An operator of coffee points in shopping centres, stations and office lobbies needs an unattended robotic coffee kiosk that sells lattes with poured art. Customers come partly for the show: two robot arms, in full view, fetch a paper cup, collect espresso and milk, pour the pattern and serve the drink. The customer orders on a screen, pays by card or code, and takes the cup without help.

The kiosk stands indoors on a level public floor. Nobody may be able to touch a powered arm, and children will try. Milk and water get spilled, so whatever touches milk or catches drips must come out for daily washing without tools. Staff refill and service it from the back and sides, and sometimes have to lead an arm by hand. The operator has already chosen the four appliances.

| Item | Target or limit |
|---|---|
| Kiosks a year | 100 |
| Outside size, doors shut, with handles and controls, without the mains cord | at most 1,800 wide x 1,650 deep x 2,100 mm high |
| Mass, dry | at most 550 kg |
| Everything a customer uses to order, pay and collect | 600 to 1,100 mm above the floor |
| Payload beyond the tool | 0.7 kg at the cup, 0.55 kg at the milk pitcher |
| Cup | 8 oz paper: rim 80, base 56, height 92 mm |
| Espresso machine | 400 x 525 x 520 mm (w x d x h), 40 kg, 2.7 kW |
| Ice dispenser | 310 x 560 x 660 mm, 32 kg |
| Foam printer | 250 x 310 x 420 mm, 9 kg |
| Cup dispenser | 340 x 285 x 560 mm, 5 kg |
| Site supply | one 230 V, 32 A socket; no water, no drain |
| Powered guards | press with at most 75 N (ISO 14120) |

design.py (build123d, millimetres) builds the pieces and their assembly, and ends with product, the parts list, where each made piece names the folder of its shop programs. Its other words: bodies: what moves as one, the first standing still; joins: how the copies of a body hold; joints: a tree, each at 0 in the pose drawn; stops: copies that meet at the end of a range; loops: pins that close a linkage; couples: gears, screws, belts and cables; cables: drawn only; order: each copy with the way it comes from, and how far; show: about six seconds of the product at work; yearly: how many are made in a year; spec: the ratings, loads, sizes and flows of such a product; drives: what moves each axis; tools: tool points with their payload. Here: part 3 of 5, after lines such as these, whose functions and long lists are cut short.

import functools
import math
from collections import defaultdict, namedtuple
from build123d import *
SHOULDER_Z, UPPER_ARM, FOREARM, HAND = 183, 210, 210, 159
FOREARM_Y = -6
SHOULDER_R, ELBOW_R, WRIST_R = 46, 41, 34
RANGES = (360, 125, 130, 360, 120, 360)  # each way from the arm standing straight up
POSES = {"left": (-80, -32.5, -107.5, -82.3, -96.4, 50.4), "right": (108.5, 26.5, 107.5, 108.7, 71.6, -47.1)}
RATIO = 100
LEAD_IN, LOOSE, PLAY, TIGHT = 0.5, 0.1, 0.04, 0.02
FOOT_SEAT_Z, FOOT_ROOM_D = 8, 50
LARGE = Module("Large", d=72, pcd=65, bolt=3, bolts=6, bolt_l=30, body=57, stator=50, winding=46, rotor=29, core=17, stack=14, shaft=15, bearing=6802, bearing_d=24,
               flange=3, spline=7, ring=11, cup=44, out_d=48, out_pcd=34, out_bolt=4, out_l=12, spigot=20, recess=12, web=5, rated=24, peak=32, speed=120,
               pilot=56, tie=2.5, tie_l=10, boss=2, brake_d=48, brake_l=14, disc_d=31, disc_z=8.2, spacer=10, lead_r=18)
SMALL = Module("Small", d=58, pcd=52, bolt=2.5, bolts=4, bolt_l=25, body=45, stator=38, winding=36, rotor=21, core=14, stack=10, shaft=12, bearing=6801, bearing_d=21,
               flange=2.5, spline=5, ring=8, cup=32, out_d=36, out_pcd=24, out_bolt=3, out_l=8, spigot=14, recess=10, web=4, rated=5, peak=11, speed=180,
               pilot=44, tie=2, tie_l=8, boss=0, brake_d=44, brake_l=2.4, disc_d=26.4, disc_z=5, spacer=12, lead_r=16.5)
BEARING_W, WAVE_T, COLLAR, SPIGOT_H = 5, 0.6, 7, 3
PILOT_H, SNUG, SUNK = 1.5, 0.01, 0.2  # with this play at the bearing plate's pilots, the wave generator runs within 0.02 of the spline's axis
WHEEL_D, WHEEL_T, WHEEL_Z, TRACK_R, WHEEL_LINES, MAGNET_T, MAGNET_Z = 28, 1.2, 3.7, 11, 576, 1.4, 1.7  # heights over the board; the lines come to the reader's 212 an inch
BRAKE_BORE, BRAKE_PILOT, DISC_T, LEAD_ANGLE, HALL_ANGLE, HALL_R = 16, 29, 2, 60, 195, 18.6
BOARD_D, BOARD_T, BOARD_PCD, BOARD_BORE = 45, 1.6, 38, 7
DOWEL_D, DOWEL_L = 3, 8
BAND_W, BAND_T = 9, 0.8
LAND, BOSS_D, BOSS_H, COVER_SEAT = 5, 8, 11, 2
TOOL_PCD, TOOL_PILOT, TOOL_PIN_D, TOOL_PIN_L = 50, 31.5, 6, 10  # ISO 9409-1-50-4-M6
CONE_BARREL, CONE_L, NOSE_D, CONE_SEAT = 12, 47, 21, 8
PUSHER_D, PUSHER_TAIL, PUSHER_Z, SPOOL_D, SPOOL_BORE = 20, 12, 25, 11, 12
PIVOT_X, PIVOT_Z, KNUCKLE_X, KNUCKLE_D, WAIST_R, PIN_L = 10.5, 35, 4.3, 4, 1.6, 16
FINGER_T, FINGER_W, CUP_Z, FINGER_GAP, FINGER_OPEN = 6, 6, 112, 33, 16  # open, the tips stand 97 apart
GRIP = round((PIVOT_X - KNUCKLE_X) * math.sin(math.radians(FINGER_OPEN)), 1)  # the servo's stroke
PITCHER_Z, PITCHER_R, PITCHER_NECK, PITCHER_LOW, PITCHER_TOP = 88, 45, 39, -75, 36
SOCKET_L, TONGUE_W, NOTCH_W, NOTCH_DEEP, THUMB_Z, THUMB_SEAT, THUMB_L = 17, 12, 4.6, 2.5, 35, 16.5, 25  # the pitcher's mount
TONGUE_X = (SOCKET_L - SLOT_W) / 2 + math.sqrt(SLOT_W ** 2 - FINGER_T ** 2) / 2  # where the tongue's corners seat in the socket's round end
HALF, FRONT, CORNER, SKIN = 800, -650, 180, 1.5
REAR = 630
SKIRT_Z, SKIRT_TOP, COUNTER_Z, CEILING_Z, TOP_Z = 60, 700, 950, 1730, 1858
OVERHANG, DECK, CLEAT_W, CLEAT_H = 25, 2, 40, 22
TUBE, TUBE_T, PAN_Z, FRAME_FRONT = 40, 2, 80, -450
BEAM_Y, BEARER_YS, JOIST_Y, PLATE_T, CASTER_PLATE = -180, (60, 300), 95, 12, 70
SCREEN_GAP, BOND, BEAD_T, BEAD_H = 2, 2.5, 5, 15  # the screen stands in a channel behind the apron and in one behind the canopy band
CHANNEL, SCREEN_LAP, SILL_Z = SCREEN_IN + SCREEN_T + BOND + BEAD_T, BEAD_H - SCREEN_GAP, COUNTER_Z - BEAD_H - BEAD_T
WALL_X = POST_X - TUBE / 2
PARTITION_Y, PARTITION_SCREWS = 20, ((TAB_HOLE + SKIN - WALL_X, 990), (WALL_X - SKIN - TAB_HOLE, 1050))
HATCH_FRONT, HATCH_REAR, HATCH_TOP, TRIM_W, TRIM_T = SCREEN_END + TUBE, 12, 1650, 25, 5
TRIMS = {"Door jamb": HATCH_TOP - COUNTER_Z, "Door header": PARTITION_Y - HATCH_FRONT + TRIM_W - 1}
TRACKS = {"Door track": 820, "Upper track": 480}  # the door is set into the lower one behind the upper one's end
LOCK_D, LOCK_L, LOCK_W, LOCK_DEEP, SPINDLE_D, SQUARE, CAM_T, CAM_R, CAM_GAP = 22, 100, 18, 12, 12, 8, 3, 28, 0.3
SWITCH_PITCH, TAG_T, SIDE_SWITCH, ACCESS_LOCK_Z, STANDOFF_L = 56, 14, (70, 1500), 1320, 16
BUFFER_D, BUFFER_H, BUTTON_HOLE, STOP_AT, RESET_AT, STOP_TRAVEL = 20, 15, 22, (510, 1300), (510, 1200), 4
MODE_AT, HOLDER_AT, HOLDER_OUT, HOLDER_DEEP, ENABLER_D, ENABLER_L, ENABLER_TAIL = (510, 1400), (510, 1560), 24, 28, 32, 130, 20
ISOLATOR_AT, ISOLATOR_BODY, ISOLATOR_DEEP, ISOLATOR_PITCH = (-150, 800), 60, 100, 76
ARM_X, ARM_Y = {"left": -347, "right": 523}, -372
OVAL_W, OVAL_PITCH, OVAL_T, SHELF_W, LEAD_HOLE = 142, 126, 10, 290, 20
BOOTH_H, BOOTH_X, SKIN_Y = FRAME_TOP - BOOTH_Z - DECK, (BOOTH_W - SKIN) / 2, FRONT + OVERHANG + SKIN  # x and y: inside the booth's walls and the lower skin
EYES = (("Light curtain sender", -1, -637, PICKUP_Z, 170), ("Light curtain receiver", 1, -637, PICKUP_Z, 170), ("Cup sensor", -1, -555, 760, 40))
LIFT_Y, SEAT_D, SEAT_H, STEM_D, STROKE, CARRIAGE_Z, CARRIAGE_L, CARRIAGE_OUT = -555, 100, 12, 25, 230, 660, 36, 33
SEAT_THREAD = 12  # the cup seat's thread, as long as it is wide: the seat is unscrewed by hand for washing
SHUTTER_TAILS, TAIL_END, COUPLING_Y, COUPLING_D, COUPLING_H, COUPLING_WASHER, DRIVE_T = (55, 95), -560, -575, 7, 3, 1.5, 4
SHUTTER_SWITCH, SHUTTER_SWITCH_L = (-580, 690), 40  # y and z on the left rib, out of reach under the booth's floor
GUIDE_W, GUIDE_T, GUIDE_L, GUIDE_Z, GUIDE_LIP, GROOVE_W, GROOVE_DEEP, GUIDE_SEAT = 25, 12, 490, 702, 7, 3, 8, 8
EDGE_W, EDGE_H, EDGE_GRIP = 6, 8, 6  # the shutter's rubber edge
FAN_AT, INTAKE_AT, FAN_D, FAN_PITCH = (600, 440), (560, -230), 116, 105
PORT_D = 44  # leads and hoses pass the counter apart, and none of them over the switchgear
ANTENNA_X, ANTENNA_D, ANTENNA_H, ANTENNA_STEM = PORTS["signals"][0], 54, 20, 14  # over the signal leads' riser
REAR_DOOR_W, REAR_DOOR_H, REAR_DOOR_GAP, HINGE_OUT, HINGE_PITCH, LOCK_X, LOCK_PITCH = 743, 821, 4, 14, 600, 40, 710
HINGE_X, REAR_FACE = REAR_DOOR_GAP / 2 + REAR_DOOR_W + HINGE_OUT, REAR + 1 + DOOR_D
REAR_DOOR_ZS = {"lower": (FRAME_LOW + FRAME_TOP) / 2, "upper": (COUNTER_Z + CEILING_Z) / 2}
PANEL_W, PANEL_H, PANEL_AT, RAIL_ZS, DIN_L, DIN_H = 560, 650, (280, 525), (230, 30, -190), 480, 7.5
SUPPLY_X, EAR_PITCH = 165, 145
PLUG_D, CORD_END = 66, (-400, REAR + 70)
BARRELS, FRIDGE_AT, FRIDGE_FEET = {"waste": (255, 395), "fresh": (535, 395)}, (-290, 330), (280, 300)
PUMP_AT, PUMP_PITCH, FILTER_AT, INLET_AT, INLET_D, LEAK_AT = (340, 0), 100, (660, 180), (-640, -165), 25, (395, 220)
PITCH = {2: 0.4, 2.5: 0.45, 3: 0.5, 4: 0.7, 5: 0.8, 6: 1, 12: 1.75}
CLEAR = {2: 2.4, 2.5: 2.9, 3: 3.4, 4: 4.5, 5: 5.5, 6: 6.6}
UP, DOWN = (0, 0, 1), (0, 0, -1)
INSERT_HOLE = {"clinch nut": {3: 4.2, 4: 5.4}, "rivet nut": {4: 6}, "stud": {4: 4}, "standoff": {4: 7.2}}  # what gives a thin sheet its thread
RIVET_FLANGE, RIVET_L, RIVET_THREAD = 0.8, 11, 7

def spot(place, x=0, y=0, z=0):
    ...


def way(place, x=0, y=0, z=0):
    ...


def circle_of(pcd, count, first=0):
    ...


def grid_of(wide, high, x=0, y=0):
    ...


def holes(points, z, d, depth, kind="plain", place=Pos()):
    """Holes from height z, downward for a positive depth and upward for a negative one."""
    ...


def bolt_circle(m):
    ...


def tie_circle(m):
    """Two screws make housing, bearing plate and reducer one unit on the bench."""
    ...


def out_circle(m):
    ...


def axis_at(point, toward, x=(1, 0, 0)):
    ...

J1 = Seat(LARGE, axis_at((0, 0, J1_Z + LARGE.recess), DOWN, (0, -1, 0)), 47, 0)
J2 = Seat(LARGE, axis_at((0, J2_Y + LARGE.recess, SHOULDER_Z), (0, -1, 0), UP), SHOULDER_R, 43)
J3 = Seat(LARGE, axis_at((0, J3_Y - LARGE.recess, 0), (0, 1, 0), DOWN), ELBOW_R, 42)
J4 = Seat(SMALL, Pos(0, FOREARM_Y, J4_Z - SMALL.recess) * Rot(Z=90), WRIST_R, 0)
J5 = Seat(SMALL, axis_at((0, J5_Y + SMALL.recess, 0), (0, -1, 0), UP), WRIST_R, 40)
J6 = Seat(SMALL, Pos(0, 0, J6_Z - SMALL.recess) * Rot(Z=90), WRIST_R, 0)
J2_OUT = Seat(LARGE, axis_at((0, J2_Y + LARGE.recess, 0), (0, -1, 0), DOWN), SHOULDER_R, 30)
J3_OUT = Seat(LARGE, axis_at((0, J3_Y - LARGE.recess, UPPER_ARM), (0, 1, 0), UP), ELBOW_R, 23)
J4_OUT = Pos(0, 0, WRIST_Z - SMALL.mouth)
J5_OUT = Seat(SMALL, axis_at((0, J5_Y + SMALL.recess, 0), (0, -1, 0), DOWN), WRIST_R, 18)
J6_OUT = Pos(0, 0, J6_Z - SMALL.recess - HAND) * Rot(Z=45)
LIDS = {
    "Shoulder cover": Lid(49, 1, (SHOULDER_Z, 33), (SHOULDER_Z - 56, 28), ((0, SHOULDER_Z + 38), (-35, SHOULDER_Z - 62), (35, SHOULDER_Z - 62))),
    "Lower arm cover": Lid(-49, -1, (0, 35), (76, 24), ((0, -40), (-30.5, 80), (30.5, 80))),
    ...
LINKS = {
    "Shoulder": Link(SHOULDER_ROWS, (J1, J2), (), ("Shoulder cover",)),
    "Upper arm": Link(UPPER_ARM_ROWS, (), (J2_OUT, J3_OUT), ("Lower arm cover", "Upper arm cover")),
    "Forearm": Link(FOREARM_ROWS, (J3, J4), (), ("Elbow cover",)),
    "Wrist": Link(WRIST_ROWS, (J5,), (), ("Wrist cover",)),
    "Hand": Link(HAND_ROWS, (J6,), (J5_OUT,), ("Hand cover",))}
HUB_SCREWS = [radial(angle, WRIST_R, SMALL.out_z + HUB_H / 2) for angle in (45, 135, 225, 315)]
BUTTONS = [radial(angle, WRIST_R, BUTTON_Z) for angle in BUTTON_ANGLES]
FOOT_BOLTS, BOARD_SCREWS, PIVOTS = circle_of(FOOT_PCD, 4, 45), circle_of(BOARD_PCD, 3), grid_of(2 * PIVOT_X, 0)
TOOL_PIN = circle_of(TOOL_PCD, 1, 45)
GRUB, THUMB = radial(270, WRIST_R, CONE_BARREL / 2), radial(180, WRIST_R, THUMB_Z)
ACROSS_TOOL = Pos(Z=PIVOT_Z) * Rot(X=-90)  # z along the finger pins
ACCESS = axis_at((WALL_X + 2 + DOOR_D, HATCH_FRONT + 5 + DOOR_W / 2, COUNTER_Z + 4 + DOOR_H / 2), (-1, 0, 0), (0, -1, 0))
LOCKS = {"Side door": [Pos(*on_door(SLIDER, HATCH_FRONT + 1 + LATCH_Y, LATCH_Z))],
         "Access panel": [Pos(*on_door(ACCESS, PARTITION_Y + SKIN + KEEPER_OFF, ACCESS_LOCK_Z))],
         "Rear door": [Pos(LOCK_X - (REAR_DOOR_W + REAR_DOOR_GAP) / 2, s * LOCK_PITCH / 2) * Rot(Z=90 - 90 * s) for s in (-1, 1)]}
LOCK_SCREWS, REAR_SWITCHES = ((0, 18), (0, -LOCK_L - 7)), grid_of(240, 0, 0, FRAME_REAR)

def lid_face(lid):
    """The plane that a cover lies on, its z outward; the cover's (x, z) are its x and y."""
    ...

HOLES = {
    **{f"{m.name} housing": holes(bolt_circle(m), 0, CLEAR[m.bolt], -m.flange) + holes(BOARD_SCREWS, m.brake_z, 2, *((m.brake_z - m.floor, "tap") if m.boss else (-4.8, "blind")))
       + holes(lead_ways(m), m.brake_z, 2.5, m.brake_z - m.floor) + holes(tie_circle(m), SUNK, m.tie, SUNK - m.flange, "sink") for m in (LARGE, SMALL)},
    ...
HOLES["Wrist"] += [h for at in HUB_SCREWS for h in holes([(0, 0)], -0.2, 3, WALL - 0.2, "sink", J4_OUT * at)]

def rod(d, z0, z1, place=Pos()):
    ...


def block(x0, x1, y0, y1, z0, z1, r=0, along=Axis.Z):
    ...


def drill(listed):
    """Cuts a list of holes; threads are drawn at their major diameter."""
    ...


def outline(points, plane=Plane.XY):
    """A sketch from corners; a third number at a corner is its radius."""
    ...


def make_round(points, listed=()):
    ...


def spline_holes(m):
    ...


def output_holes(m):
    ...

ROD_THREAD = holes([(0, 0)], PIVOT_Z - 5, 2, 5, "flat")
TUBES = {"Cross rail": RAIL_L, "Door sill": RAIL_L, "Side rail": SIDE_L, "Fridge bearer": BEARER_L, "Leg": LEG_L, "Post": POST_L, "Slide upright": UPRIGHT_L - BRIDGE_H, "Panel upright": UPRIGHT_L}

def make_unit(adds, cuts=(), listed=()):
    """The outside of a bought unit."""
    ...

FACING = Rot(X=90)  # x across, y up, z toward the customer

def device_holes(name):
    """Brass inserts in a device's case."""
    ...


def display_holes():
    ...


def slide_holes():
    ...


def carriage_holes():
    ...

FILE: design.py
def make_slide():
    """A closed ball screw slide with its stepper motor"""
    top, low = CARRIAGE_L / 2, -STROKE - CARRIAGE_L / 2
    return make_unit([block(-15, 15, 10 - CARRIAGE_OUT, 0, low, top), block(-15, 15, -30, 0, top, top + 10), block(-15, 15, -30, 0, low - 10, low),
                      block(-21, 21, -42, 0, low - 50, low - 10, 4)], [block(x - 2, x + 2, -16, -11, low, top) for x in (-15, 15)], slide_holes())


def make_carriage():
    """It runs in a race on either side of the slide"""
    room = block(-15.05, 15.05, 9.95 - CARRIAGE_OUT, 0, -30, 30) - [block(x - 1.95, x + 1.95, -15.95, -11.05, -30, 30) for x in (-15, 15)]
    return make_unit([block(-20, 20, -CARRIAGE_OUT, -6, -CARRIAGE_L / 2, CARRIAGE_L / 2)], [room], carriage_holes())


def make_shutter_edge():
    """A soft bulb on a channel that grips the blade"""
    x = BOOTH_X - GUIDE_T - 1.75
    return make_unit([block(-x, x, -EDGE_W / 2, EDGE_W / 2, -EDGE_GRIP, EDGE_H, 2, Axis.X)], [block(-x, x, -DECK / 2, DECK / 2, -EDGE_GRIP, 0), block(-x, x, -2, 2, 1, EDGE_H - 1, 1.5, Axis.X)])


def make_fan():
    blades = [Rot(Z=a) * Pos(0, 0, 12) * Rot(X=35) * block(15, 55, -13, 13, -0.7, 0.7) for a in range(0, 360, 72)]
    guard = [block(-58, 58, y - 1, y + 1, 23, 25) for y in range(-48, 49, 8)]
    return make_unit([block(-60, 60, -60, 60, 0, 25, 6) - rod(FAN_D, -1, 26), rod(40, 2, 24), *blades, *guard], listed=holes(grid_of(FAN_PITCH, FAN_PITCH), 25, CLEAR[4], 25))


def make_din_rail():
    """EN 60715, 35 x 7.5"""
    with BuildPart() as part:
        side = [(17.5, DIN_H), (12.5, DIN_H), (12.5, 1), (-12.5, 1), (-12.5, DIN_H), (-17.5, DIN_H), (-17.5, DIN_H - 1), (-13.5, DIN_H - 1), (-13.5, 0), (13.5, 0), (13.5, DIN_H - 1), (17.5, DIN_H - 1)]
        extrude(outline(side, Plane.YZ), DIN_L / 2, both=True)
        drill(holes(grid_of(DIN_L - 20, 0), 1, CLEAR[4], 1))
    return part.part

# Gear on the rails: what it is, row, places along the rail, width, height, depth, grams.
GEAR = {
    "Residual current breaker": ("residual current breaker 230 V 40 A 30 mA", 0, (202,), 36, 85, 70, 230),
    "Branch breaker": ("circuit breaker 230 V 16 A, live and neutral", 0, (174, 155, 136, 117), 18, 85, 70, 110),
    "Appliance terminal": ("three-level terminal for live, neutral and earth, 230 V 24 A", 0, (99, 84), 14, 85, 50, 30),
    "Terminal block": ("terminal block for live, neutral and earth, 230 V 40 A", 0, (56,), 40, 60, 45, 150),
    "Earth bar": ("protective earth terminal bar, ten ways, 6 mm2", 0, (17,), 36, 60, 45, 90),
    "Drive contactor": ("two-pole safety contactor with mirror contact, 24 V coil, 48 V 40 A DC", 0, (-25, -72), 45, 80, 85, 400),
    "Safety relay": ("configurable two-channel safety relay 24 V, mode and enabling inputs, instant and delayed outputs, monitored reset", 0, (-119,), 45, 100, 115, 250),
    "Hatch relay": ("safety relay 24 V for a light curtain and a switch, automatic reset", 0, (-155,), 23, 100, 115, 200),
    "Control supply": ("power supply 230 V to 24 V 10 A, DIN rail", 0, (-198,), 40, 125, 113, 600),
    "Drive supply": ("power supply 230 V to 48 V 20 A, DIN rail, with two mounting ears", 1, (SUPPLY_X,), 110, 125, 150, 2470),
    "Logic supply": ("power supply 230 V to 12 V 10 A, DIN rail", 1, (75,), 40, 125, 113, 600),
    "Computer": ("fanless industrial PC 12 V 25 W, DIN rail", 1, (10,), 60, 150, 120, 1200),
    "Router": ("cellular router with Ethernet switch 12 V 5 W", 1, (-55,), 45, 110, 90, 350),
    "Stepper driver": ("stepper driver 48 V 3 A with safe torque off, RS-485", 1, (-125, -170), 35, 110, 75, 250),
    "Fuse block": ("electronic fuse block, four channels at 48 V and four at 24 V, 1 to 10 A", 1, (-207,), 36, 90, 75, 150),
    "Logic fuse block": ("electronic fuse block, four channels at 12 V, 1 to 10 A", 1, (-92,), 18, 90, 75, 80),
    "Arm controller": ("six-axis arm controller 48 V 10 A with separate logic supply, brake chopper, safety inputs, CAN and Ethernet", 2, (135, -50), 175, 128, 47, 1100),
    "Relay module": ("input and relay module 24 V, 8 inputs, 8 relays, RS-485", 2, (-185,), 70, 90, 60, 200)}


def make_gear(name):
    """A case with two sprung hooks for a 35 mm rail."""
    w, h, d = GEAR[name][3:6]
    hook = Solid.extrude(outline([(17.6, 24), (17.6, DIN_H - 1.05), (17.1, DIN_H - 1.05), (17.8, 4), (18.8, 4), (18.8, 24)], Plane.YZ.offset(-w / 3)), (2 * w / 3, 0, 0))
    case = block(-w / 2, w / 2, -h / 2, h / 2, DIN_H, d - 12) - [block(-w / 3 - 1, w / 3 + 1, y - 2.5, y + 2.5, 0, 23) for y in (-19, 19)]
    ear = block(-10, 10, h / 2 - 2, h / 2, 0, 20) + block(-10, 10, h / 2 - 2, EAR_PITCH / 2 + 7, 0, 2) - rod(CLEAR[4], -1, 3, Pos(0, EAR_PITCH / 2))
    holders = [hook, ear] if name == "Drive supply" else [hook]  # too heavy for its hooks alone
    return make_unit([case, block(-w / 2, w / 2, 12 - h / 2, h / 2 - 12, d - 12, d), *[Rot(Z=a) * s for s in holders for a in (0, 180)]])


def make_footed(body, pitch, t=3, bolt=4):
    """A unit on a foot with two holes."""
    return make_unit([block(-pitch / 2 - 8, pitch / 2 + 8, -20, 20, 0, t, 5), *body], listed=holes(grid_of(pitch, 0), t, CLEAR[bolt], t))


def make_pump():
    """The pressure switch on its head runs it only while an appliance or the rinser draws water"""
    return make_footed([block(-25, 25, -20, 20, 2, 20), rod(64, -60, 60, Pos(Z=45) * FACING), block(-38, 38, -95, -55, 10, 82, 8), block(-18, 18, -120, -94, 28, 62, 4)], PUMP_PITCH)


def make_filter():
    return make_footed([rod(80, 2, 300), rod(56, 300, 335)], PUMP_PITCH)


def make_door_switch():
    return make_footed([block(-18, 18, -20, 20, 2, 20)], SWITCH_PITCH, 4)


def make_switch_tag():
    return make_unit([block(-18, 18, -10, 10, 0, TAG_T, 2)])


def quarter_stops(z0, z1):
    """They stop a lug that turns from +x to +y."""
    return [block(10.5, 14, -5, -2, z0, z1), block(-5, -2, 10.5, 14, z0, z1)]


def isolator_holes():
    return holes(grid_of(ISOLATOR_PITCH, ISOLATOR_PITCH), 0, 4, -6, "flat")


def make_isolator():
    """In a closed case, with its plate outside the apron"""
    half, plate = ISOLATOR_BODY / 2, ISOLATOR_PITCH / 2 + 7
    return make_unit([block(-plate, plate, -plate, plate, 0, 8, 4), block(-half, half, -half, half, -ISOLATOR_DEEP, 0, 2), *quarter_stops(7, 11)],
                     [rod(10 + LOOSE, 0, 9), rod(14 + LOOSE, -2.2, 0.2)], isolator_holes())


def make_isolator_knob():
    return make_unit([rod(14, -2, 0), rod(10, 0, 9), rod(20, 8.2, 13), block(8, 14, -2, 2, 8.2, 11), block(-30, 30, -6, 6, 12, 26, 5)])


def make_panel_button(head, cuts):
    """A switch with a threaded barrel for a 22 mm hole (IEC 60947-5-1)"""
    return make_unit([rod(34, 0, head), rod(BUTTON_HOLE, -14, 0), rod(BUTTON_HOLE - 2, -38, -14)], cuts)


def make_stop_button():
    return make_panel_button(14, [rod(16 + LOOSE, 7, 15), rod(20 + LOOSE, 6 - STOP_TRAVEL, 8)])


def make_stop_knob():
    z = 14 + STOP_TRAVEL + 1
    return make_round([(0, 6), (10, 6), (10, 8), (8, 8), (8, z), (20, z), (20, z + 11, 4), (0, z + 11)])


def make_reset_switch():
    """Its key is left out"""
    return make_panel_button(10, [block(-4, 4, -0.8, 0.8, 2, 11)])


def make_antenna():
    """A puck on a threaded stem, through which its lead leaves"""
    r, stem = ANTENNA_D / 2, BUTTON_HOLE / 2
    return make_round([(0, -ANTENNA_STEM), (stem, -ANTENNA_STEM, 1), (stem, 0), (r, 0), (r, ANTENNA_H, 4), (0, ANTENNA_H)])


def make_grip_holder():
    """A cup, slotted for the lead, with its y upward"""
    cup = Pos(Z=HOLDER_OUT) * Rot(X=-90)
    body = rod(ENABLER_D + 10, -HOLDER_DEEP / 2 - 4, HOLDER_DEEP / 2, cup) - rod(ENABLER_D + 1, -HOLDER_DEEP / 2, HOLDER_DEEP, cup) - block(-7, 7, -30, 30, HOLDER_OUT - 7, 60)
    return make_footed([body], SWITCH_PITCH, 4)


def make_enabling_grip():
    """Its trigger is drawn rigid and its coiled lead straight"""
    r = ENABLER_D / 2
    return make_unit([make_round([(0, -ENABLER_TAIL), (5, -ENABLER_TAIL), (6, 0), (r, 0, 2), (r, ENABLER_L, 4), (0, ENABLER_L)]), block(0, r + 7, -8, 8, 50, ENABLER_L - 15, 4)])


def make_buffer():
    return make_round([(CLEAR[4] / 2, 0), (BUFFER_D / 2, 0), (BUFFER_D / 2, BUFFER_H, 1.5), (4.5, BUFFER_H), (4.5, 4), (CLEAR[4] / 2, 4)])


def eye_holes(length):
    return holes(grid_of(length - 12, 0), 0, 3, -6, "flat")


def make_eye(length):
    """A light sensor with its lead's sleeve at the back"""
    return make_unit([block(-length / 2, length / 2, -6.5, 6.5, 0, 12, 2), rod(8, -6, 0)], [block(8 - length / 2, length / 2 - 8, -4, 4, 11.5, 13)], eye_holes(length))


def make_barrel():
    return make_round([(0, 0), (135, 0, 15), (135, 330), (30, 400), (30, 440), (27, 440), (27, 398), (133, 329), (133, 17), (119, 2), (0, 2)])


def make_leak_sensor():
    return make_round([(0, 0), (20, 0), (20, 12, 2), (0, 12)])


def make_refrigerator():
    feet = [rod(30, -12, 0, Pos(*at)) for at in grid_of(*FRIDGE_FEET)]
    return make_unit([block(-170, 170, -210, 210, 0, 480, 12), block(-140, -125, 209, 228, 250, 400, 4), *feet], [block(-171, 171, 165, 168, 0, 481) - block(-160, 160, 160, 170, 10, 470)])


def make_strainer():
    return make_round([(0, 0), (12, 0, 2), (12, 40, 2), (4, 40), (4, 50), (0, 50)])


def latch_holes():
    return holes(LOCK_SCREWS, 0, 4, 6, "flat")


def make_door_latch():
    """A lock's body, its z into the door: plate and key cylinder outside, barrel and bolt case inside. The key, which blocks the spindle, is left out"""
    key = Pos(0, 17 - LOCK_L)
    return make_unit([block(-15, 15, -LOCK_L - 15, 26, -8, 0, 10), rod(LOCK_D, -1, LOCK_DEEP - 0.2), block(-5, 5, -LOCK_L + 5, 0, -1, 7),
                      block(-LOCK_W / 2, LOCK_W / 2, -LOCK_L, 35 - LOCK_L, -1, LOCK_DEEP - 1, 3), rod(18, -12, -7, key), *quarter_stops(-11, -7)],
                     [rod(SPINDLE_D + LOOSE, -9, LOCK_DEEP), key * block(-0.8, 0.8, -4, 4, -13, -5)], latch_holes())


SPINDLE_THREAD = holes([(0, 0)], LOCK_DEEP + CAM_T - 0.2, 5, 10, "flat")


def make_door_handle():
    """A T handle on its square-ended spindle"""
    return make_unit([block(-7, 7, -35, 35, -32, -22, 6), rod(20, -23, -8.2), block(8, 14, -2, 2, -11, -8.2), rod(SPINDLE_D, -9, LOCK_DEEP),
                      block(-SQUARE / 2, SQUARE / 2, -SQUARE / 2, SQUARE / 2, LOCK_DEEP, LOCK_DEEP + CAM_T - 0.2)], listed=SPINDLE_THREAD)


def make_hinge_pin():
    return make_unit([block(-6, 6, -HINGE_OUT, 0, -40, 0), rod(14, -40, 0), rod(7, 0, 25)])


def make_hinge_leaf():
    return make_unit([block(-HINGE_OUT, 0, -3, 3, 0, 40), rod(14, 0, 40)], [rod(7.2, -1, 27)])


def make_grommet(t):
    r = PORT_D / 2
    return make_round([(r - 3, -4), (r - 1, -4), (r + 1, -0.5), (r + 1, 0), (r, 0), (r, t), (r + 3, t), (r + 3, t + 3, 1), (r - 3, t + 3)])


def make_mains_plug():
    """IEC 60309, 2P + E"""
    return make_round([(0, 0), (12, 0), (16, 25), (27, 45), (30, 90), (PLUG_D / 2, 90), (PLUG_D / 2, 100), (28.5, 100), (28.5, 145), (26, 145), (26, 105), (0, 105)])


def make_earth_lug():
    return make_unit([rod(9, 0, 1), block(0, 13, -2, 2, 0, 1), rod(4, 6, 13, Pos(Z=2) * Rot(Y=90))], [rod(4.3, -1, 2)])


def make_clinch_nut(d):
    body, high, shank = {3: 6.3, 4: 7.9}[d] / 2, d / 2, INSERT_HOLE["clinch nut"][d] / 2
    return make_round([(d / 2, -0.9), (shank, -0.9), (shank, 0), (body, 0), (body, high), (d / 2, high)])


def make_rivet_nut():
    """Drawn without the bulge that setting gives it"""
    r, end = INSERT_HOLE["rivet nut"][4] / 2, RIVET_FLANGE - RIVET_L
    return make_round([(2, end), (r, end, 0.3), (r, 0), (4.5, 0), (4.5, RIVET_FLANGE), (2.3, RIVET_FLANGE), (2.3, end + RIVET_THREAD), (2, end + RIVET_THREAD)])


def make_stud():
    return make_round([(0, 0), (2, 0), (2, 10, 0.45), (0, 10)])


STANDOFF_THREAD = holes([(0, 0)], STANDOFF_L, 4, 9, "flat")


def make_standoff():
    r = INSERT_HOLE["standoff"][4] / 2
    return make_round([(0, 0), (r, 0), (r, STANDOFF_L, 0.3), (0, STANDOFF_L)], STANDOFF_THREAD)


def make_cable_bush():
    """Lines the hole through oval plate, counter and shelf"""
    r, low = LEAD_HOLE / 2 - 0.25, -OVAL_T - DECK - PLATE_T - 2
    return make_round([(r - 3, low), (r, low, 1), (r, 0), (r + 4, 0), (r + 4, 2, 1), (r - 3, 2)])


def make_gland():
    return make_round([(7, -26), (13, -26, 3), (13, -6), (17, -6), (17, 0), (INLET_D / 2, 0), (INLET_D / 2, 10), (7, 10)])


def make_nut(d, flats, high):
    with BuildPart() as part:
        with BuildSketch():
            RegularPolygon(flats / 2, 6, major_radius=False)
            Circle(d / 2, mode=Mode.SUBTRACT)
        extrude(amount=high)
    return part.part


# ---------------------------------------------------------------- where each copy stands, what holds it, and the order of assembly
PLACES, BODIES, PIECES, LUGS, LOCKED = defaultdict(list), {"kiosk": []}, {}, {}, {}
JOINS, JOINTS, COUPLES, DRIVES, LOOPS, STOPS, TOOLS, ORDER = [], [], [], [], [], [], [], []
WHITE, ARM_WHITE, ALUMINIUM = "#e6e6e1 paint", "#f4f4f6 paint", "aluminium 6061-T6"
OUT = 1500  # a way that leads out of the kiosk


def threads(listed):
    return [{"male": False, "d": h.d, "pitch": PITCH[h.d], "from": h.at, "to": [a + b * h.depth for a, b in zip(h.at, h.along)]} for h in listed]


def made(material, finish, *names):
    for name in names:
        tapped = threads(h for h in HOLES.get(name, ()) if h.kind in ("tap", "blind"))
        PIECES[name] = {"folder": name.lower().replace(" ", "_"), "material": material, "finish": finish, **({"threads": tapped} if tapped else {})}


def bought(name, what, material, finish, grams=None, tapped=()):
    PIECES[name] = {"bought": what, "material": material, "finish": finish, **({"grams": grams} if grams else {}), **({"threads": threads(tapped)} if tapped else {})}


def put(piece, place=Pos(), body="kiosk"):
    PLACES[piece].append(Location(place) if isinstance(place, Plane) else place)
    BODIES.setdefault(body, []).append(name := f"{piece}-{len(PLACES[piece])}")
    return name


def screws(kind, d, length, place, points, z, body="kiosk", up=1):
    """Screws whose heads bear at height z of a place, on its upper side or (up = -1) its lower. In arms and slides they go in with threadlocker."""
    name = f"{kind} M{d}x{length}"
    PIECES[name] = {"bought": f"{SCREWS[kind]} M{d}x{length}"}
    return [put(name, place * Pos(x, y, z) * Rot(X=90 - 90 * up), body) for x, y in points]


def step(names, toward=None, travel=OUT, path=None):
    names = [names] if isinstance(names, str) else list(names)
    return {"put": names, **({"path": path} if path else {"from": toward, "travel": travel} if toward else {})}


def join(how, a, *others):
    JOINS.extend([a, b, how] for b in others)


def copies(piece, shape):
    return [place * shape for place in PLACES[piece]]


SCREWS = {"Cap screw": "ISO4762", "Button screw": "ISO7380", "Countersunk screw": "ISO10642", "Set screw": "ISO4026"}
LEFT, RIGHT, FORE, AFT = (-1, 0, 0), (1, 0, 0), (0, -1, 0), (0, 1, 0)

made("mild steel S235", WHITE, *TUBES, "Caster plate", "Arm shelf", *TRACKS, *TRIMS, "Front rib", "Skin rib", "Tray bridge", "Tray runner", "Screen bead", "Screen sill",
     "Shutter arm", "Tab", "Band tab", "Keeper", "Strike")
made("steel DC01", WHITE, "Floor pan", "Counter", "Lower skin", "Apron", "Cleat", "Canopy band", "Canopy back", "Ceiling", "Roof", "Side wall", "Door wall", "Partition",
     "Display bracket", *LOCKS, "Booth", "Booth floor", "Shutter", "Screen wedge", "Wedge cheek")
made("aluminium 5052-H32", WHITE, "Door liner", "Bezel")
made("aluminium 5052-H32", "aluminium", "Electrical cover")
made("galvanised steel DX51D", "zinc steel", "Electrical plate")
made("stainless steel 304", "stainless steel", "Rinser tray", "Rinser well", "Rinser pipe", "Rinser drain", "Rinser nozzle", "Rinser barb", "Pitcher bracket", "Large cable tube", "Small cable tube",
     "Drip tray", "Tray end", "Door cam", "Door hook")
made("acrylic", "clear", "Clear screen")
made("acrylic", "#2f5d4c plastic", "Light ring")
made("acetal (POM)", "white plastic", "Cup seat", "Shutter guide")
made("aluminium A356", ARM_WHITE, *LINKS)
made("PA12", ARM_WHITE, *LIDS)
made(ALUMINIUM, ARM_WHITE, "Foot", "Oval plate")
made(ALUMINIUM, "aluminium", "Large housing", "Small housing", "Large bearing plate", "Small bearing plate", "Wrist hub", "Lift bracket", "Lift stem")
made("aluminium 7075-T6", "aluminium", "Finger")
made(ALUMINIUM, "#8b8d90 aluminium", "Tool flange")
made(ALUMINIUM, "#a9abae aluminium", "Tool cone", "Pitcher cone")
made("steel C45", "steel", "Large rotor shaft", "Small rotor shaft")
made("phosphor bronze", "bronze", "Finger spool")
made("FR4", "green", "Driver board")

for size, frame, torque, grams in ((LARGE, 17, "0.35 N m 75 W", (130, 55)), (SMALL, 11, "0.1 N m 30 W", (60, 20))):
    unit = f"strain wave reducer size {frame}, {RATIO}:1, hollow, with crossed roller output bearing and seal"
    bought(f"{size.name} circular spline", unit, "steel", "steel", tapped=spline_holes(size))
    for part in ("flexspline", "wave generator", "crossed roller outer ring"):
        bought(f"{size.name} {part}", unit, "steel", "steel")
    bought(f"{size.name} output ring", unit, "steel", "steel", tapped=output_holes(size))
    bought(f"{size.name} output seal", unit, "rubber NBR", "black rubber")
    bought(f"{size.name} stator", f"frameless brushless motor {size.stator} mm, 48 V, {torque}, with three Hall latches", "steel", "copper", grams[0])
    bought(f"{size.name} rotor", f"frameless brushless motor {size.stator} mm, 48 V, {torque}, with three Hall latches", "steel", "blackened steel", grams[1])
    for part in ("inner", "outer"):  # C3, as their tight seats take up a normal clearance
        bought(f"{size.name} bearing {part} ring", f"ball bearing {size.bearing} C3, {size.shaft} x {size.bearing_d} x {BEARING_W}", "bearing steel 100Cr6", "steel")
    bought(f"{size.name} wave washer", f"wave washer for a {size.bearing} bearing, free height 1.2, 40 N at {WAVE_T}", "spring steel", "blackened steel")
BRAKES = {LARGE: ("Brake", 0.35, 5, 130), SMALL: ("Small brake", 0.08, 3, 45)}  # through the reducer, each holds more than its joint's rated torque and less than that bears
for name, torque, watts, grams in BRAKES.values():
    bought(name, f"spring-applied brake 48 V {watts} W, {torque} N m", "steel", "blackened steel", grams)
    bought(f"{name} disc", f"spring-applied brake 48 V {watts} W, {torque} N m", "steel", "steel")
bought("Motor encoder ring", f"reflective optical code wheel {WHEEL_D} mm, {WHEEL_LINES} lines on a radius of {TRACK_R}", "aluminium", "aluminium", 2)
bought("Output encoder ring", "magnetic encoder ring 16 mm", "steel", "dark grey plastic", 2)
SPACERS = {LARGE: "Short board spacer", SMALL: "Board spacer"}
for size, name in SPACERS.items():
    bought(name, f"spacer 4 x 2.2 x {size.spacer}", "brass", "brass", 1)
bought("Lead bush", "flanged cable bush 7 mm", "PA6", "white plastic")
bought("Wrist band", f"flat rubber band {2 * WRIST_R} x {BAND_W} x {BAND_T}", "silicone", "#f4f4f6 plastic")
bought("Bus coupler", "keyed, latching cable coupler, 4 poles, 60 V 12 A", "PA6", "black plastic", 3)
bought("Thumb screw", f"knurled thumb screw DIN 653 M4x{THUMB_L}", "stainless steel 304", "stainless steel")
bought("Tool button", "sealed push button 11 mm, 24 V", "PC", "#c8cacc plastic", 2)
bought("Finger servo", "micro linear servo actuator 48 V 4 W, 150 N", "aluminium", "black plastic", 35)
bought("Finger servo rod", "micro linear servo actuator 48 V 4 W, 150 N", "steel", "steel", 3, ROD_THREAD)
bought("Pitcher", "milk pitcher 600 ml", "stainless steel 304", "stainless steel", 180)
for name, d, length in (("Dowel", DOWEL_D, DOWEL_L), ("Finger pin", DOWEL_D, PIN_L), ("Tool pin", TOOL_PIN_D, TOOL_PIN_L)):
    PIECES[name] = {"bought": f"ISO2338 {d}x{length}"}
for name, standard in (("Clinch nut M3", "CLINCH M3"), ("Clinch nut M4", "CLINCH M4"), ("Stud M4", "STUD M4x10"), ("Earth nut", "ISO4032 M4")):
    PIECES[name] = {"bought": standard}
bought("Standoff M4", f"self-clinching blind standoff M4 x {STANDOFF_L}", "steel", "zinc steel", tapped=STANDOFF_THREAD)
bought("Rivet nut M4", "blind rivet nut M4", "steel", "zinc steel", tapped=holes([(0, 0)], RIVET_FLANGE - RIVET_L + RIVET_THREAD, 4, RIVET_THREAD))

LOCK = "key-locking quarter-turn T handle, with detents"
STOP, ISOLATOR = "emergency stop button 22 mm, latching, two NC contacts", "enclosed rotary main isolator 230 V 40 A, lockable, with detents and an earth terminal"
SLIDE = f"sealed ball screw slide actuator, {STROKE} mm stroke, IP65 stepper motor 48 V {{}} A with brake and limit switches"
for name, *what in (
        ("Espresso machine", "one-group bean-to-cup espresso machine with milk foamer, 230 V 2700 W, with thermostat and thermal fuse, RS-232", "steel", "#1d1d20 paint", 36000),
        ("Espresso front", "one-group bean-to-cup espresso machine with milk foamer, 230 V 2700 W, with thermostat and thermal fuse, RS-232", "stainless steel 304", "stainless steel", 4000),
        ("Espresso dial", "one-group bean-to-cup espresso machine with milk foamer, 230 V 2700 W, with thermostat and thermal fuse, RS-232", "stainless steel 304", "chrome", 40),
        ("Espresso light", "one-group bean-to-cup espresso machine with milk foamer, 230 V 2700 W, with thermostat and thermal fuse, RS-232", "PC", "#35d6c0 plastic"),
        ("Foam printer", "milk foam printer 230 V 60 W, Ethernet", "ABS", "#1f1f22 plastic", 7000), ("Foam printer shell", "milk foam printer 230 V 60 W, Ethernet", "aluminium", "#d5d5d5 paint", 2000),
        ("Ice dispenser", "countertop ice maker and dispenser 230 V 400 W, with remote contacts", "stainless steel 304", "stainless steel", 30000),
        ("Ice dispenser front", "countertop ice maker and dispenser 230 V 400 W, with remote contacts", "ABS", "#22222a plastic", 2000),
        ("Cup dispenser", "automatic cup dispenser 24 V 10 W, 100 cups", "ABS", "#cfc6ba plastic", 5000),
        ("Refrigerator", "milk refrigerator 20 L, 230 V 70 W", "steel", "dark grey paint", 14000), ("Barrel", "water barrel 18 L", "HDPE", "#7fb2d9 plastic", 750),
        ("Pump", "diaphragm water pump with 3 bar pressure switch, check valve and rinse valve, 24 V 40 W", "PP", "black plastic", 1200), ("Water filter", "water filter cartridge with head", "PP", "white plastic", 1100),
        ("Touchscreen", "10.1 inch touch monitor 12 V 8 W", "glass", "#14161c plastic", 650), ("Scanner funnel", "code scanner USB 5 V 1 W", "ABS", "white plastic", 10),
        ("Downlight", "LED downlight 12 V 5 W with spring clips", "PC", "white plastic", 70), ("Light strip", "LED strip 12 V 12 W, warm white, self-adhesive", "silicone", "#ffd9b0 plastic", 60),
        ("Camera", "turret network camera 12 V 4 W", "ABS", "white plastic", 280), ("Camera lens", "turret network camera 12 V 4 W", "PC", "black plastic", 10),
        ("Fan", "fan 120 mm 24 V 4 W with guard", "PBT-GF30", "black plastic", 170), ("DIN rail", "DIN rail 35 x 7.5", "steel", "zinc steel"),
        ("Door switch", "coded safety switch 24 V 1 W, RFID, 15 mm range", "ABS", "yellow plastic", 60), ("Switch tag", "coded tag, self-adhesive", "ABS", "yellow plastic", 12),
        ("Stop button", STOP, "PA6", "yellow plastic", 50), ("Stop knob", STOP, "PA6", "red plastic", 15), ("Reset switch", "key switch 22 mm, spring return", "zinc", "chrome", 70),
        ("Button nut", "lock nut M22 x 1.5", "PA6", "black plastic", 3), ("Door stop", "screw-on door buffer 20 x 15", "PA6", "black plastic"),
        ("Main isolator", ISOLATOR, "PC-ABS V0", "yellow plastic", 350, isolator_holes()), ("Isolator knob", ISOLATOR, "PC-ABS V0", "red plastic", 20),
        ("Shutter edge", "edge trim with soft bulb for 2 mm sheet", "rubber EPDM", "white rubber"), ("Coupling spacer", f"spacer {COUPLING_D} x 4.3 x {COUPLING_H}", "stainless steel 304", "stainless steel"),
        ("Coupling washer", f"mudguard washer 4.3 x 20 x {COUPLING_WASHER}", "stainless steel 304", "stainless steel"), ("Stem washer", "extra large washer ISO 7094 M6", "stainless steel 304", "stainless steel"),
        ("Shutter switch", "coded safety switch 24 V 1 W, RFID, 8 mm range", "ABS", "yellow plastic", 20, eye_holes(SHUTTER_SWITCH_L)),
        ("Mode switch", "key switch 22 mm, run and set-up, two channels", "zinc", "chrome", 70), ("Grip holder", "wall holder for an enabling grip", "PA6", "black plastic"),
        ("Enabling grip", "three-position enabling grip switch 24 V, two channels, with 4 m coiled lead", "PA6", "yellow plastic", 200),
        ("Leak sensor", "water leak sensor 24 V 1 W, self-adhesive", "ABS", "white plastic", 20), ("Speaker", "ceiling loudspeaker 3 W with spring clips", "ABS", "white plastic", 120),
        ("Strainer", "suction strainer with low-level float switch, for a hose of 6 mm bore", "stainless steel 304", "stainless steel", 40),
        ("Wide washer", "thick washer DIN 7349 M5", "stainless steel 304", "stainless steel"),
        ("Antenna", "panel-mount LTE puck antenna, M22 stem, with 3 m coaxial lead and SMA plug", "ASA", "black plastic", 120),
        ("Hinge pin", "weld-on lift-off hinge 80 mm", "mild steel S235", WHITE), ("Hinge leaf", "weld-on lift-off hinge 80 mm", "mild steel S235", WHITE),
        ("Counter grommet", "grommet 44 mm for 2 mm sheet", "rubber EPDM", "black rubber"), ("Skin grommet", "grommet 44 mm for 1.5 mm sheet", "rubber EPDM", "black rubber"),
        ("Cable bush", "flanged cable bush 20 mm", "PA6", "black plastic"), ("Glazing tape", f"double-sided acrylic foam glazing tape {SCREEN_LAP} x {BOND}", "foam", "white rubber", 45),
        ("Mains gland", "cable gland M25 x 1.5", "PA6", "black plastic", 25), ("Gland nut", "lock nut M25 x 1.5", "PA6", "black plastic", 4),
        ("Earth lug", "ring terminal M4, protective earth", "copper", "tin"), ("Toothed washer", "toothed lock washer M4", "spring steel", "zinc steel"),
        ("Mains plug", "mains plug 230 V 32 A, IEC 60309, with earth", "PA6", "blue plastic", 250),
        ("Caster", "levelling caster with M12 stem, 250 kg", "aluminium", "#d9d4c3 paint", 700),
        ("Receipt printer", "panel receipt printer 58 mm, 12 V 20 W", "ABS", "#dcdcdc plastic", 300, device_holes("Receipt printer")),
        ("Code scanner", "code scanner USB 5 V 1 W", "ABS", "black plastic", 70, device_holes("Code scanner")),
        ("Payment reader", "contactless payment reader USB 5 V 2 W", "PC", "black plastic", 160, device_holes("Payment reader")),
        ("Rear display", "15 inch monitor 12 V 12 W, VESA 75", "ABS", "#2b2830 plastic", 1500, display_holes()),
        ("Door latch", LOCK, "zinc", "chrome", 160, latch_holes()), ("Door handle", LOCK, "zinc", "chrome", 80, SPINDLE_THREAD),
        ("Slide", SLIDE.format(1.5), "aluminium", "aluminium", 900, slide_holes()), ("Slide carriage", SLIDE.format(1.5), "aluminium", "#26262a aluminium", 90, carriage_holes()),
        ("Shutter slide", SLIDE.format(0.6), "aluminium", "aluminium", 800, slide_holes()), ("Shutter carriage", SLIDE.format(0.6), "aluminium", "#26262a aluminium", 90, carriage_holes())):
    bought(name, *what)
for name, *_, length in EYES:
    kind = "diffuse photoelectric sensor 24 V 1 W" if name == "Cup sensor" else f"safety {name.lower()} 24 V 2 W, 14 mm resolution"
    bought(name, kind, "aluminium", "yellow paint", length / 2, eye_holes(length))
for name, gear in GEAR.items():
    bought(name, gear[0], "PC-ABS V0", "light grey plastic", gear[-1])
for name, male, d, pitch, z0, z1 in (("Caster", True, 12, PITCH[12], PAN_Z, PAN_Z + 14), ("Mains gland", True, INLET_D, 1.5, 0, 10), ("Gland nut", False, INLET_D, 1.5, 0, 6),
                                     ("Stop button", True, BUTTON_HOLE, 1.5, 0, -14), ("Reset switch", True, BUTTON_HOLE, 1.5, 0, -14), ("Mode switch", True, BUTTON_HOLE, 1.5, 0, -14),
                                     ("Antenna", True, BUTTON_HOLE, 1.5, 0, -ANTENNA_STEM), ("Button nut", False, BUTTON_HOLE, 1.5, 0, 5), ("Thumb screw", True, 4, PITCH[4], 0, -THUMB_L),
                                     ("Cup seat", True, SEAT_THREAD, PITCH[SEAT_THREAD], 0, -SEAT_THREAD)):
    PIECES[name]["threads"] = [{"male": male, "d": d, "pitch": pitch, "from": [0, 0, z0], "to": [0, 0, z1]}]


def lay_module(m, axis, at, out, fixed, driven, sign):
    """One joint module: at is its place in the link that holds it, out its place as the driven link has turned it. Gives the steps that build it and screw it in."""
    rotor_body, ahead, behind = f"{axis} rotor", way(at, z=1), way(at, z=-1)
    housing, washer, plate, stator, spline, outer, seal = (put(f"{m.name} {part}", at, fixed) for part in (
        "housing", "wave washer", "bearing plate", "stator", "circular spline", "crossed roller outer ring", "output seal"))
    shaft, rotor, generator = (put(f"{m.name} {part}", at, rotor_body) for part in ("rotor shaft", "rotor", "wave generator"))
    flexspline, ring, tube = (put(f"{m.name} {part}", out, driven) for part in ("flexspline", "output ring", "cable tube"))
    rear, front = [[put(f"{m.name} bearing {part} ring", at * Pos(Z=z), body) for part, body in (("outer", fixed), ("inner", rotor_body))] for z in (m.floor - BEARING_W, m.front_bearing)]
    back = at * Pos(Z=m.back)
    brake, disc = put(BRAKES[m][0], back, fixed), put(f"{BRAKES[m][0]} disc", back, rotor_body)
    motor_ring, output_ring = put("Motor encoder ring", at * Pos(Z=m.board_z), rotor_body), put("Output encoder ring", out * Pos(Z=m.board_z), driven)
    spacers = [put(SPACERS[m], at * Pos(x, y, m.board_z), fixed) for x, y in BOARD_SCREWS]
    board = put("Driver board", at * Pos(Z=m.board_z) * Rot(Z=LEAD_ANGLE - 180) * Rot(X=180), fixed)
    bush = put("Lead bush", at * Pos(Z=m.board_z) * Rot(X=180), fixed)
    dowel = put("Dowel", out * Pos(m.out_pcd / 2, 0, m.out_z - DOWEL_L / 2), driven)
    join("press", shaft, rear[1], front[1])
    join("press", plate, front[0])
    for first, *others in ((shaft, rotor, generator, disc, motor_ring), (tube, ring, output_ring), (housing, stator), (ring, dowel), (board, bush)):
        join("glue", first, *others)  # retaining compound; the rear bearing's outer ring slides, on its wave washer
    JOINTS.append({"name": rotor_body, "type": "hinge", "on": fixed, "moves": rotor_body, "at": spot(at), "axis": ahead})
    COUPLES.append({"follows": rotor_body, "drive": axis, "ratio": -RATIO * sign, "between": [generator, flexspline], "unit": True})
    DRIVES.append({"joint": axis, "by": [stator, rotor], "rated": m.rated, "peak": m.peak, "speed": m.speed, "brake": True})
    bench = [step(housing), step(washer, ahead, 60), step(rear, ahead, 60), step(stator, ahead, 60),
             {"group": f"{axis} shaft", "steps": [step(shaft), step(rotor, ahead, 60)]}, step(f"@{axis} shaft", ahead, 70),
             {"group": f"{axis} plate", "steps": [step(plate), step(front, behind, 30)]}, step(f"@{axis} plate", ahead, 40),
             step([spline, outer, seal, generator, flexspline, ring], ahead, 50), step(screws("Countersunk screw", m.tie, m.tie_l, at, tie_circle(m), SUNK, fixed, -1), behind, 50),
             step(dowel, ahead, 20), step(tube, behind, 100),
             step([brake, disc], behind, 40), step(motor_ring, behind, 30), step(output_ring, behind, 30), step(spacers, behind, 30), step(board, behind, 30), step(bush, behind, 10),
             step(screws("Cap screw", 2, round(m.brake_l + m.spacer + BOARD_T + 4), at, BOARD_SCREWS, m.board_z - BOARD_T, fixed, -1), behind, 40)]
    return [{"group": f"{axis} module", "steps": bench}, step(f"@{axis} module", ahead, 130), step(screws("Cap screw", m.bolt, m.bolt_l, at, bolt_circle(m), m.face, fixed), ahead, 60)]


def output_screws(m, out, body):
    return step(screws("Cap screw", m.out_bolt, m.out_l, out, out_circle(m), m.out_z + m.web, body), way(out, z=1), 60)


def link_frames(side, angles=None):
    """The places of an arm's foot, five links and tool flange."""
    q, frames = angles or POSES[side], [Pos(ARM_X[side], ARM_Y, COUNTER_Z + OVAL_T)]
    for move in (Rot(Z=q[0]), Pos(Z=SHOULDER_Z) * Rot(Y=q[1]), Pos(Z=UPPER_ARM) * Rot(Y=q[2]), Pos(0, FOREARM_Y, FOREARM) * Rot(Z=q[3]), Rot(Y=q[4]), Pos(Z=HAND) * Rot(Z=q[5])):
        frames.append(frames[-1] * move)
    return frames


def arm_bodies(side):
    return ["kiosk", *[f"{side} {name.lower()}" for name in LINKS], f"{side} tool"]


def arm_modules(side):
    """For each joint: its module, the numbers of the link that holds it and of the one that it drives, and its place in either."""
    f = link_frames(side)
    return [(s.m, a, b, f[a] * s.place, f[b] * out) for s, a, b, out in (
        (J1, 1, 0, J1.place), (J2, 1, 2, J2_OUT.place), (J3, 3, 2, J3_OUT.place), (J4, 3, 4, J4_OUT), (J5, 4, 5, J5_OUT.place), (J6, 5, 6, J6_OUT))]


COUPLERS = ((2, -45, 45), (5, -37, 20))  # link, y, z: where two leads are plugged together under a cover

def lay_arm(side):
    f, body, modules = link_frames(side), arm_bodies(side), arm_modules(side)
    links = [put(name, f[k], body[k]) for k, name in enumerate(("Foot", *LINKS, "Tool flange"))]
    fit, bolt, ahead = [], [], [way(at, z=1) for *_, at, _ in modules]
    for k, (m, a, b, at, out) in enumerate(modules):
        axis = way(f[k + 1], z=1) if k in (0, 3, 5) else way(f[k + 1], y=1)
        JOINTS.append({"name": f"{side} J{k + 1}", "type": "hinge", "on": body[k], "moves": body[k + 1], "at": spot(at), "axis": axis,
                       "range": [round(end - POSES[side][k], 1) for end in (-RANGES[k], RANGES[k])]})
        fit.append(lay_module(m, f"{side} J{k + 1}", at, out, body[a], body[b], (1 if b > a else -1) * round(Vector(axis).dot(Vector(ahead[k])))))
        bolt.append(output_screws(m, out, body[b]))
    ring, hub, cone_ = put("Light ring", f[0]), put("Wrist hub", f[4] * J4_OUT, body[4]), put("Tool cone" if side == "left" else "Pitcher cone", f[6], body[6])
    buttons = [put("Tool button", f[6] * at, body[6]) for at in BUTTONS]
    join("glue", links[0], ring)
    join("press", links[4], band := put("Wrist band", f[4] * J4_OUT, body[4]))
    join("glue", links[6], *buttons)
    steps = [step(links[1]), *fit[0], *fit[1], {"group": f"{side} foot", "steps": [step(links[0]), step(ring, UP, 30)]}, step(f"@{side} foot", DOWN, 60), bolt[0],
             step(links[2], ahead[1], 150), bolt[1],
             {"group": f"{side} forearm unit", "steps": [step(links[3]), *fit[2], *fit[3], step(hub, ahead[3], 30), bolt[3]]},
             step(f"@{side} forearm unit", [-v for v in ahead[2]], 160), bolt[2], step(links[4], ahead[3], 80),
             *[step(screws("Countersunk screw", 3, 10, f[4] * J4_OUT * at, [(0, 0)], -0.2, body[4]), way(f[4] * J4_OUT * at, z=1), 15) for at in HUB_SCREWS],
             step(band) | {"in_place": "threaded"}, *fit[4],
             {"group": f"{side} hand unit", "steps": [step(links[5]), *fit[5], step(links[6], ahead[5], 50), bolt[5], *[step(b, way(f[6] * at, z=1), 20) for b, at in zip(buttons, BUTTONS)]]},
             step(f"@{side} hand unit", ahead[4], 60), bolt[4]]
    steps += [step(put("Bus coupler", f[k] * Pos(0, y, z), body[k]), way(f[k], y=-1), 30) for k, y, z in COUPLERS]
    for k, link in enumerate(LINKS.values(), 1):
        for name in link.lids:
            face = f[k] * lid_face(LIDS[name])
            steps += [step(put(name, f[k], body[k]), way(face, z=1), 30), step(screws("Cap screw", 2.5, 8, face, LIDS[name].screws, COVER_SEAT, body[k]), way(face, z=1), 30)]
    clock = put("Tool pin", f[6] * Pos(*TOOL_PIN[0], -TOOL_PIN_L / 2), body[6])
    join("press", cone_, clock)
    nose, top = way(f[6], z=1), way(f[6], y=1)
    tool = [step(cone_), step(clock, way(f[6], z=-1), 20)]
    if side == "left":
        servo, push, spool = put("Finger servo", f[6], body[6]), put("Finger servo rod", f[6], "finger rod"), put("Finger spool", f[6], "finger rod")
        JOINTS.append({"name": "grip", "type": "slide", "on": body[6], "moves": "finger rod", "at": spot(f[6], z=PUSHER_Z), "axis": nose, "range": [-0.2, GRIP]})
        DRIVES.append({"joint": "grip", "by": [servo, push], "rated": 150, "peak": 200, "speed": 4})
        tool += [{"group": "finger drive", "steps": [step([servo, push]), step(spool, nose, 20), step(screws("Cap screw", 2, 12, f[6], [(0, 0)], PIVOT_Z + 4, "finger rod"), nose, 20)]},
                 step("@finger drive", way(f[6], z=-1), 70), step(screws("Set screw", 4, 10, f[6] * GRUB, [(0, 0)], 10 + PUSHER_D / 2 + PLAY / 2 - WRIST_R, body[6]), way(f[6] * GRUB, z=1), 30)]
        held = []
        for name, at in (("rear finger", f[6]), ("front finger", f[6] * Rot(Z=180))):
            JOINTS.append({"name": name, "type": "hinge", "on": body[6], "moves": name, "at": spot(at, PIVOT_X, 0, PIVOT_Z), "axis": way(at, y=1), "range": [-3, FINGER_OPEN + 1]})
            LOOPS.append({"type": "slot", "between": ["finger rod", name], "at": spot(at, KNUCKLE_X, 0, PIVOT_Z), "axis": way(at, y=1), "along": way(at, x=1)})
            held.append(step(put("Finger", at * Rot(X=90), name), path=[way(at, x=3.4), way(at, z=40), (0, -OUT, 0)]))
        pins = [put("Finger pin", f[6] * ACROSS_TOOL * Pos(x, y, -PIN_L / 2), body[6]) for x, y in PIVOTS]
        join("press", cone_, *pins)
        held.append(step(pins, top, 40))
        TOOLS.append({"on": cone_, "at": spot(f[6], z=CUP_Z), "payload_kg": 0.7})  # 1 kg at the flange, less the tool
    else:
        bracket, pitcher = put("Pitcher bracket", f[6] * Rot(X=90), body[6]), put("Pitcher", f[6] * Pos(Z=PITCHER_Z) * Rot(X=-90), body[6])
        join("solder", bracket, pitcher)  # cadmium-free silver solder
        held = [{"group": "pitcher", "steps": [step(pitcher), step(bracket, [-v for v in nose], 30)]}, step("@pitcher", nose, 40),
                step(put("Thumb screw", f[6] * THUMB * Pos(Z=THUMB_L + TONGUE_W - TONGUE_X - NOTCH_DEEP - WRIST_R), body[6]), way(f[6] * THUMB, z=1), 30)]
        TOOLS.append({"on": cone_, "at": spot(f[6], z=PITCHER_Z), "payload_kg": 0.55})
    steps += [{"group": f"{side} cone", "steps": tool}, step(f"@{side} cone", nose, 60)]
    steps += [step(screws("Cap screw", 6, 16, f[6], circle_of(TOOL_PCD, 2), CONE_SEAT, body[6]), nose, 80), *held]
    plate, bush = put("Oval plate", f[0] * Pos(Z=-OVAL_T)), put("Cable bush", f[0])
    join("glue", plate, bush)  # silicone, which also keeps spills out
    ORDER.extend([step(plate, path=[(0, 0, 20), (0, -OUT, 0)]), step(screws("Countersunk screw", 6, 20, f[0] * Pos(-OVAL_PITCH), FOOT_BOLTS, 0), UP, 40), step(bush, UP, 30),
                  step(put("Bus coupler", f[0] * Pos(Z=-OVAL_T)), UP, 40), {"group": f"{side} arm", "steps": steps},
                  step(f"@{side} arm", path=[(0, 0, 20), (0, -OUT, 0)]),
                  *[step(screws("Cap screw", 6, 30, f[0], [(x, y)], FOOT_SEAT_Z), path=[(0, 0, 48), (x, 0, 0), (0, -OUT, 0)]) for x, y in FOOT_BOLTS]])


def with_inserts(piece, place, body="kiosk"):
    """A piece, and the steps that press in its nuts and studs on the bench."""
    steps = [step(name := put(piece, place, body))]
    for h in (h for h in HOLES.get(piece, ()) if h.kind in INSERT_HOLE):
        hole = place * Location(Plane(h.at, z_dir=h.along))
        at, side = {"clinch nut": (hole * Pos(Z=h.depth), 1), "rivet nut": (hole * Rot(X=180), -1), "stud": (hole, -1), "standoff": (hole, -1)}[h.kind]
        steps.append(step(insert := put(f"{h.kind.capitalize()} M{h.d}", at, body), way(hole, z=side), 5 if h.kind == "clinch nut" else 20))
        join("crimp" if h.kind == "rivet nut" else "press", name, insert)  # the sheet flows into a clinched shank's undercut, which is drawn plain
    return name, steps


def fit_in(name, steps, toward):
    ORDER.extend([{"group": f"{name} set", "steps": steps}, step(f"@{name} set", toward, 2 * OUT)] if len(steps) > 1 else [step(name, toward, 2 * OUT)])


def weld(piece, place, toward, *onto):
    """Sets a piece on the body and welds it, MIG on the frame and TIG on the skins; free edges are filed round before coating."""
    name, steps = with_inserts(piece, place)
    fit_in(name, steps, toward)
    join("weld", name, *onto)
    return name


def earth(key, at, body="kiosk", onward=()):
    """Toothed washer, lug and nut on a stud whose sheet is left bare there; the lug points along x."""
    LUGS[key] = body, at
    return [step(put(name, at * Pos(Z=z), body), path=[way(at, z=15), *onward]) for name, z in (("Toothed washer", 0), ("Earth lug", 0.5), ("Earth nut", 1.5))]


def hinges(x, y, z):
    return [Pos(x, y, z + k * HINGE_PITCH / 2) for k in (-1, 1)]


REAR_HINGES = {(level, s): hinges(s * HINGE_X, REAR + HINGE_OUT, z) for level, z in REAR_DOOR_ZS.items() for s in (-1, 1)}
ACCESS_HINGES = hinges(ACCESS.position.X + HINGE_OUT, HATCH_FRONT + HINGE_OUT, ACCESS.position.Z)
PARTITION_TABS = [axis_at((math.copysign(WALL_X - SKIN, x), PARTITION_Y + SKIN, z), AFT, UP if x < 0 else DOWN) for x, z in PARTITION_SCREWS]
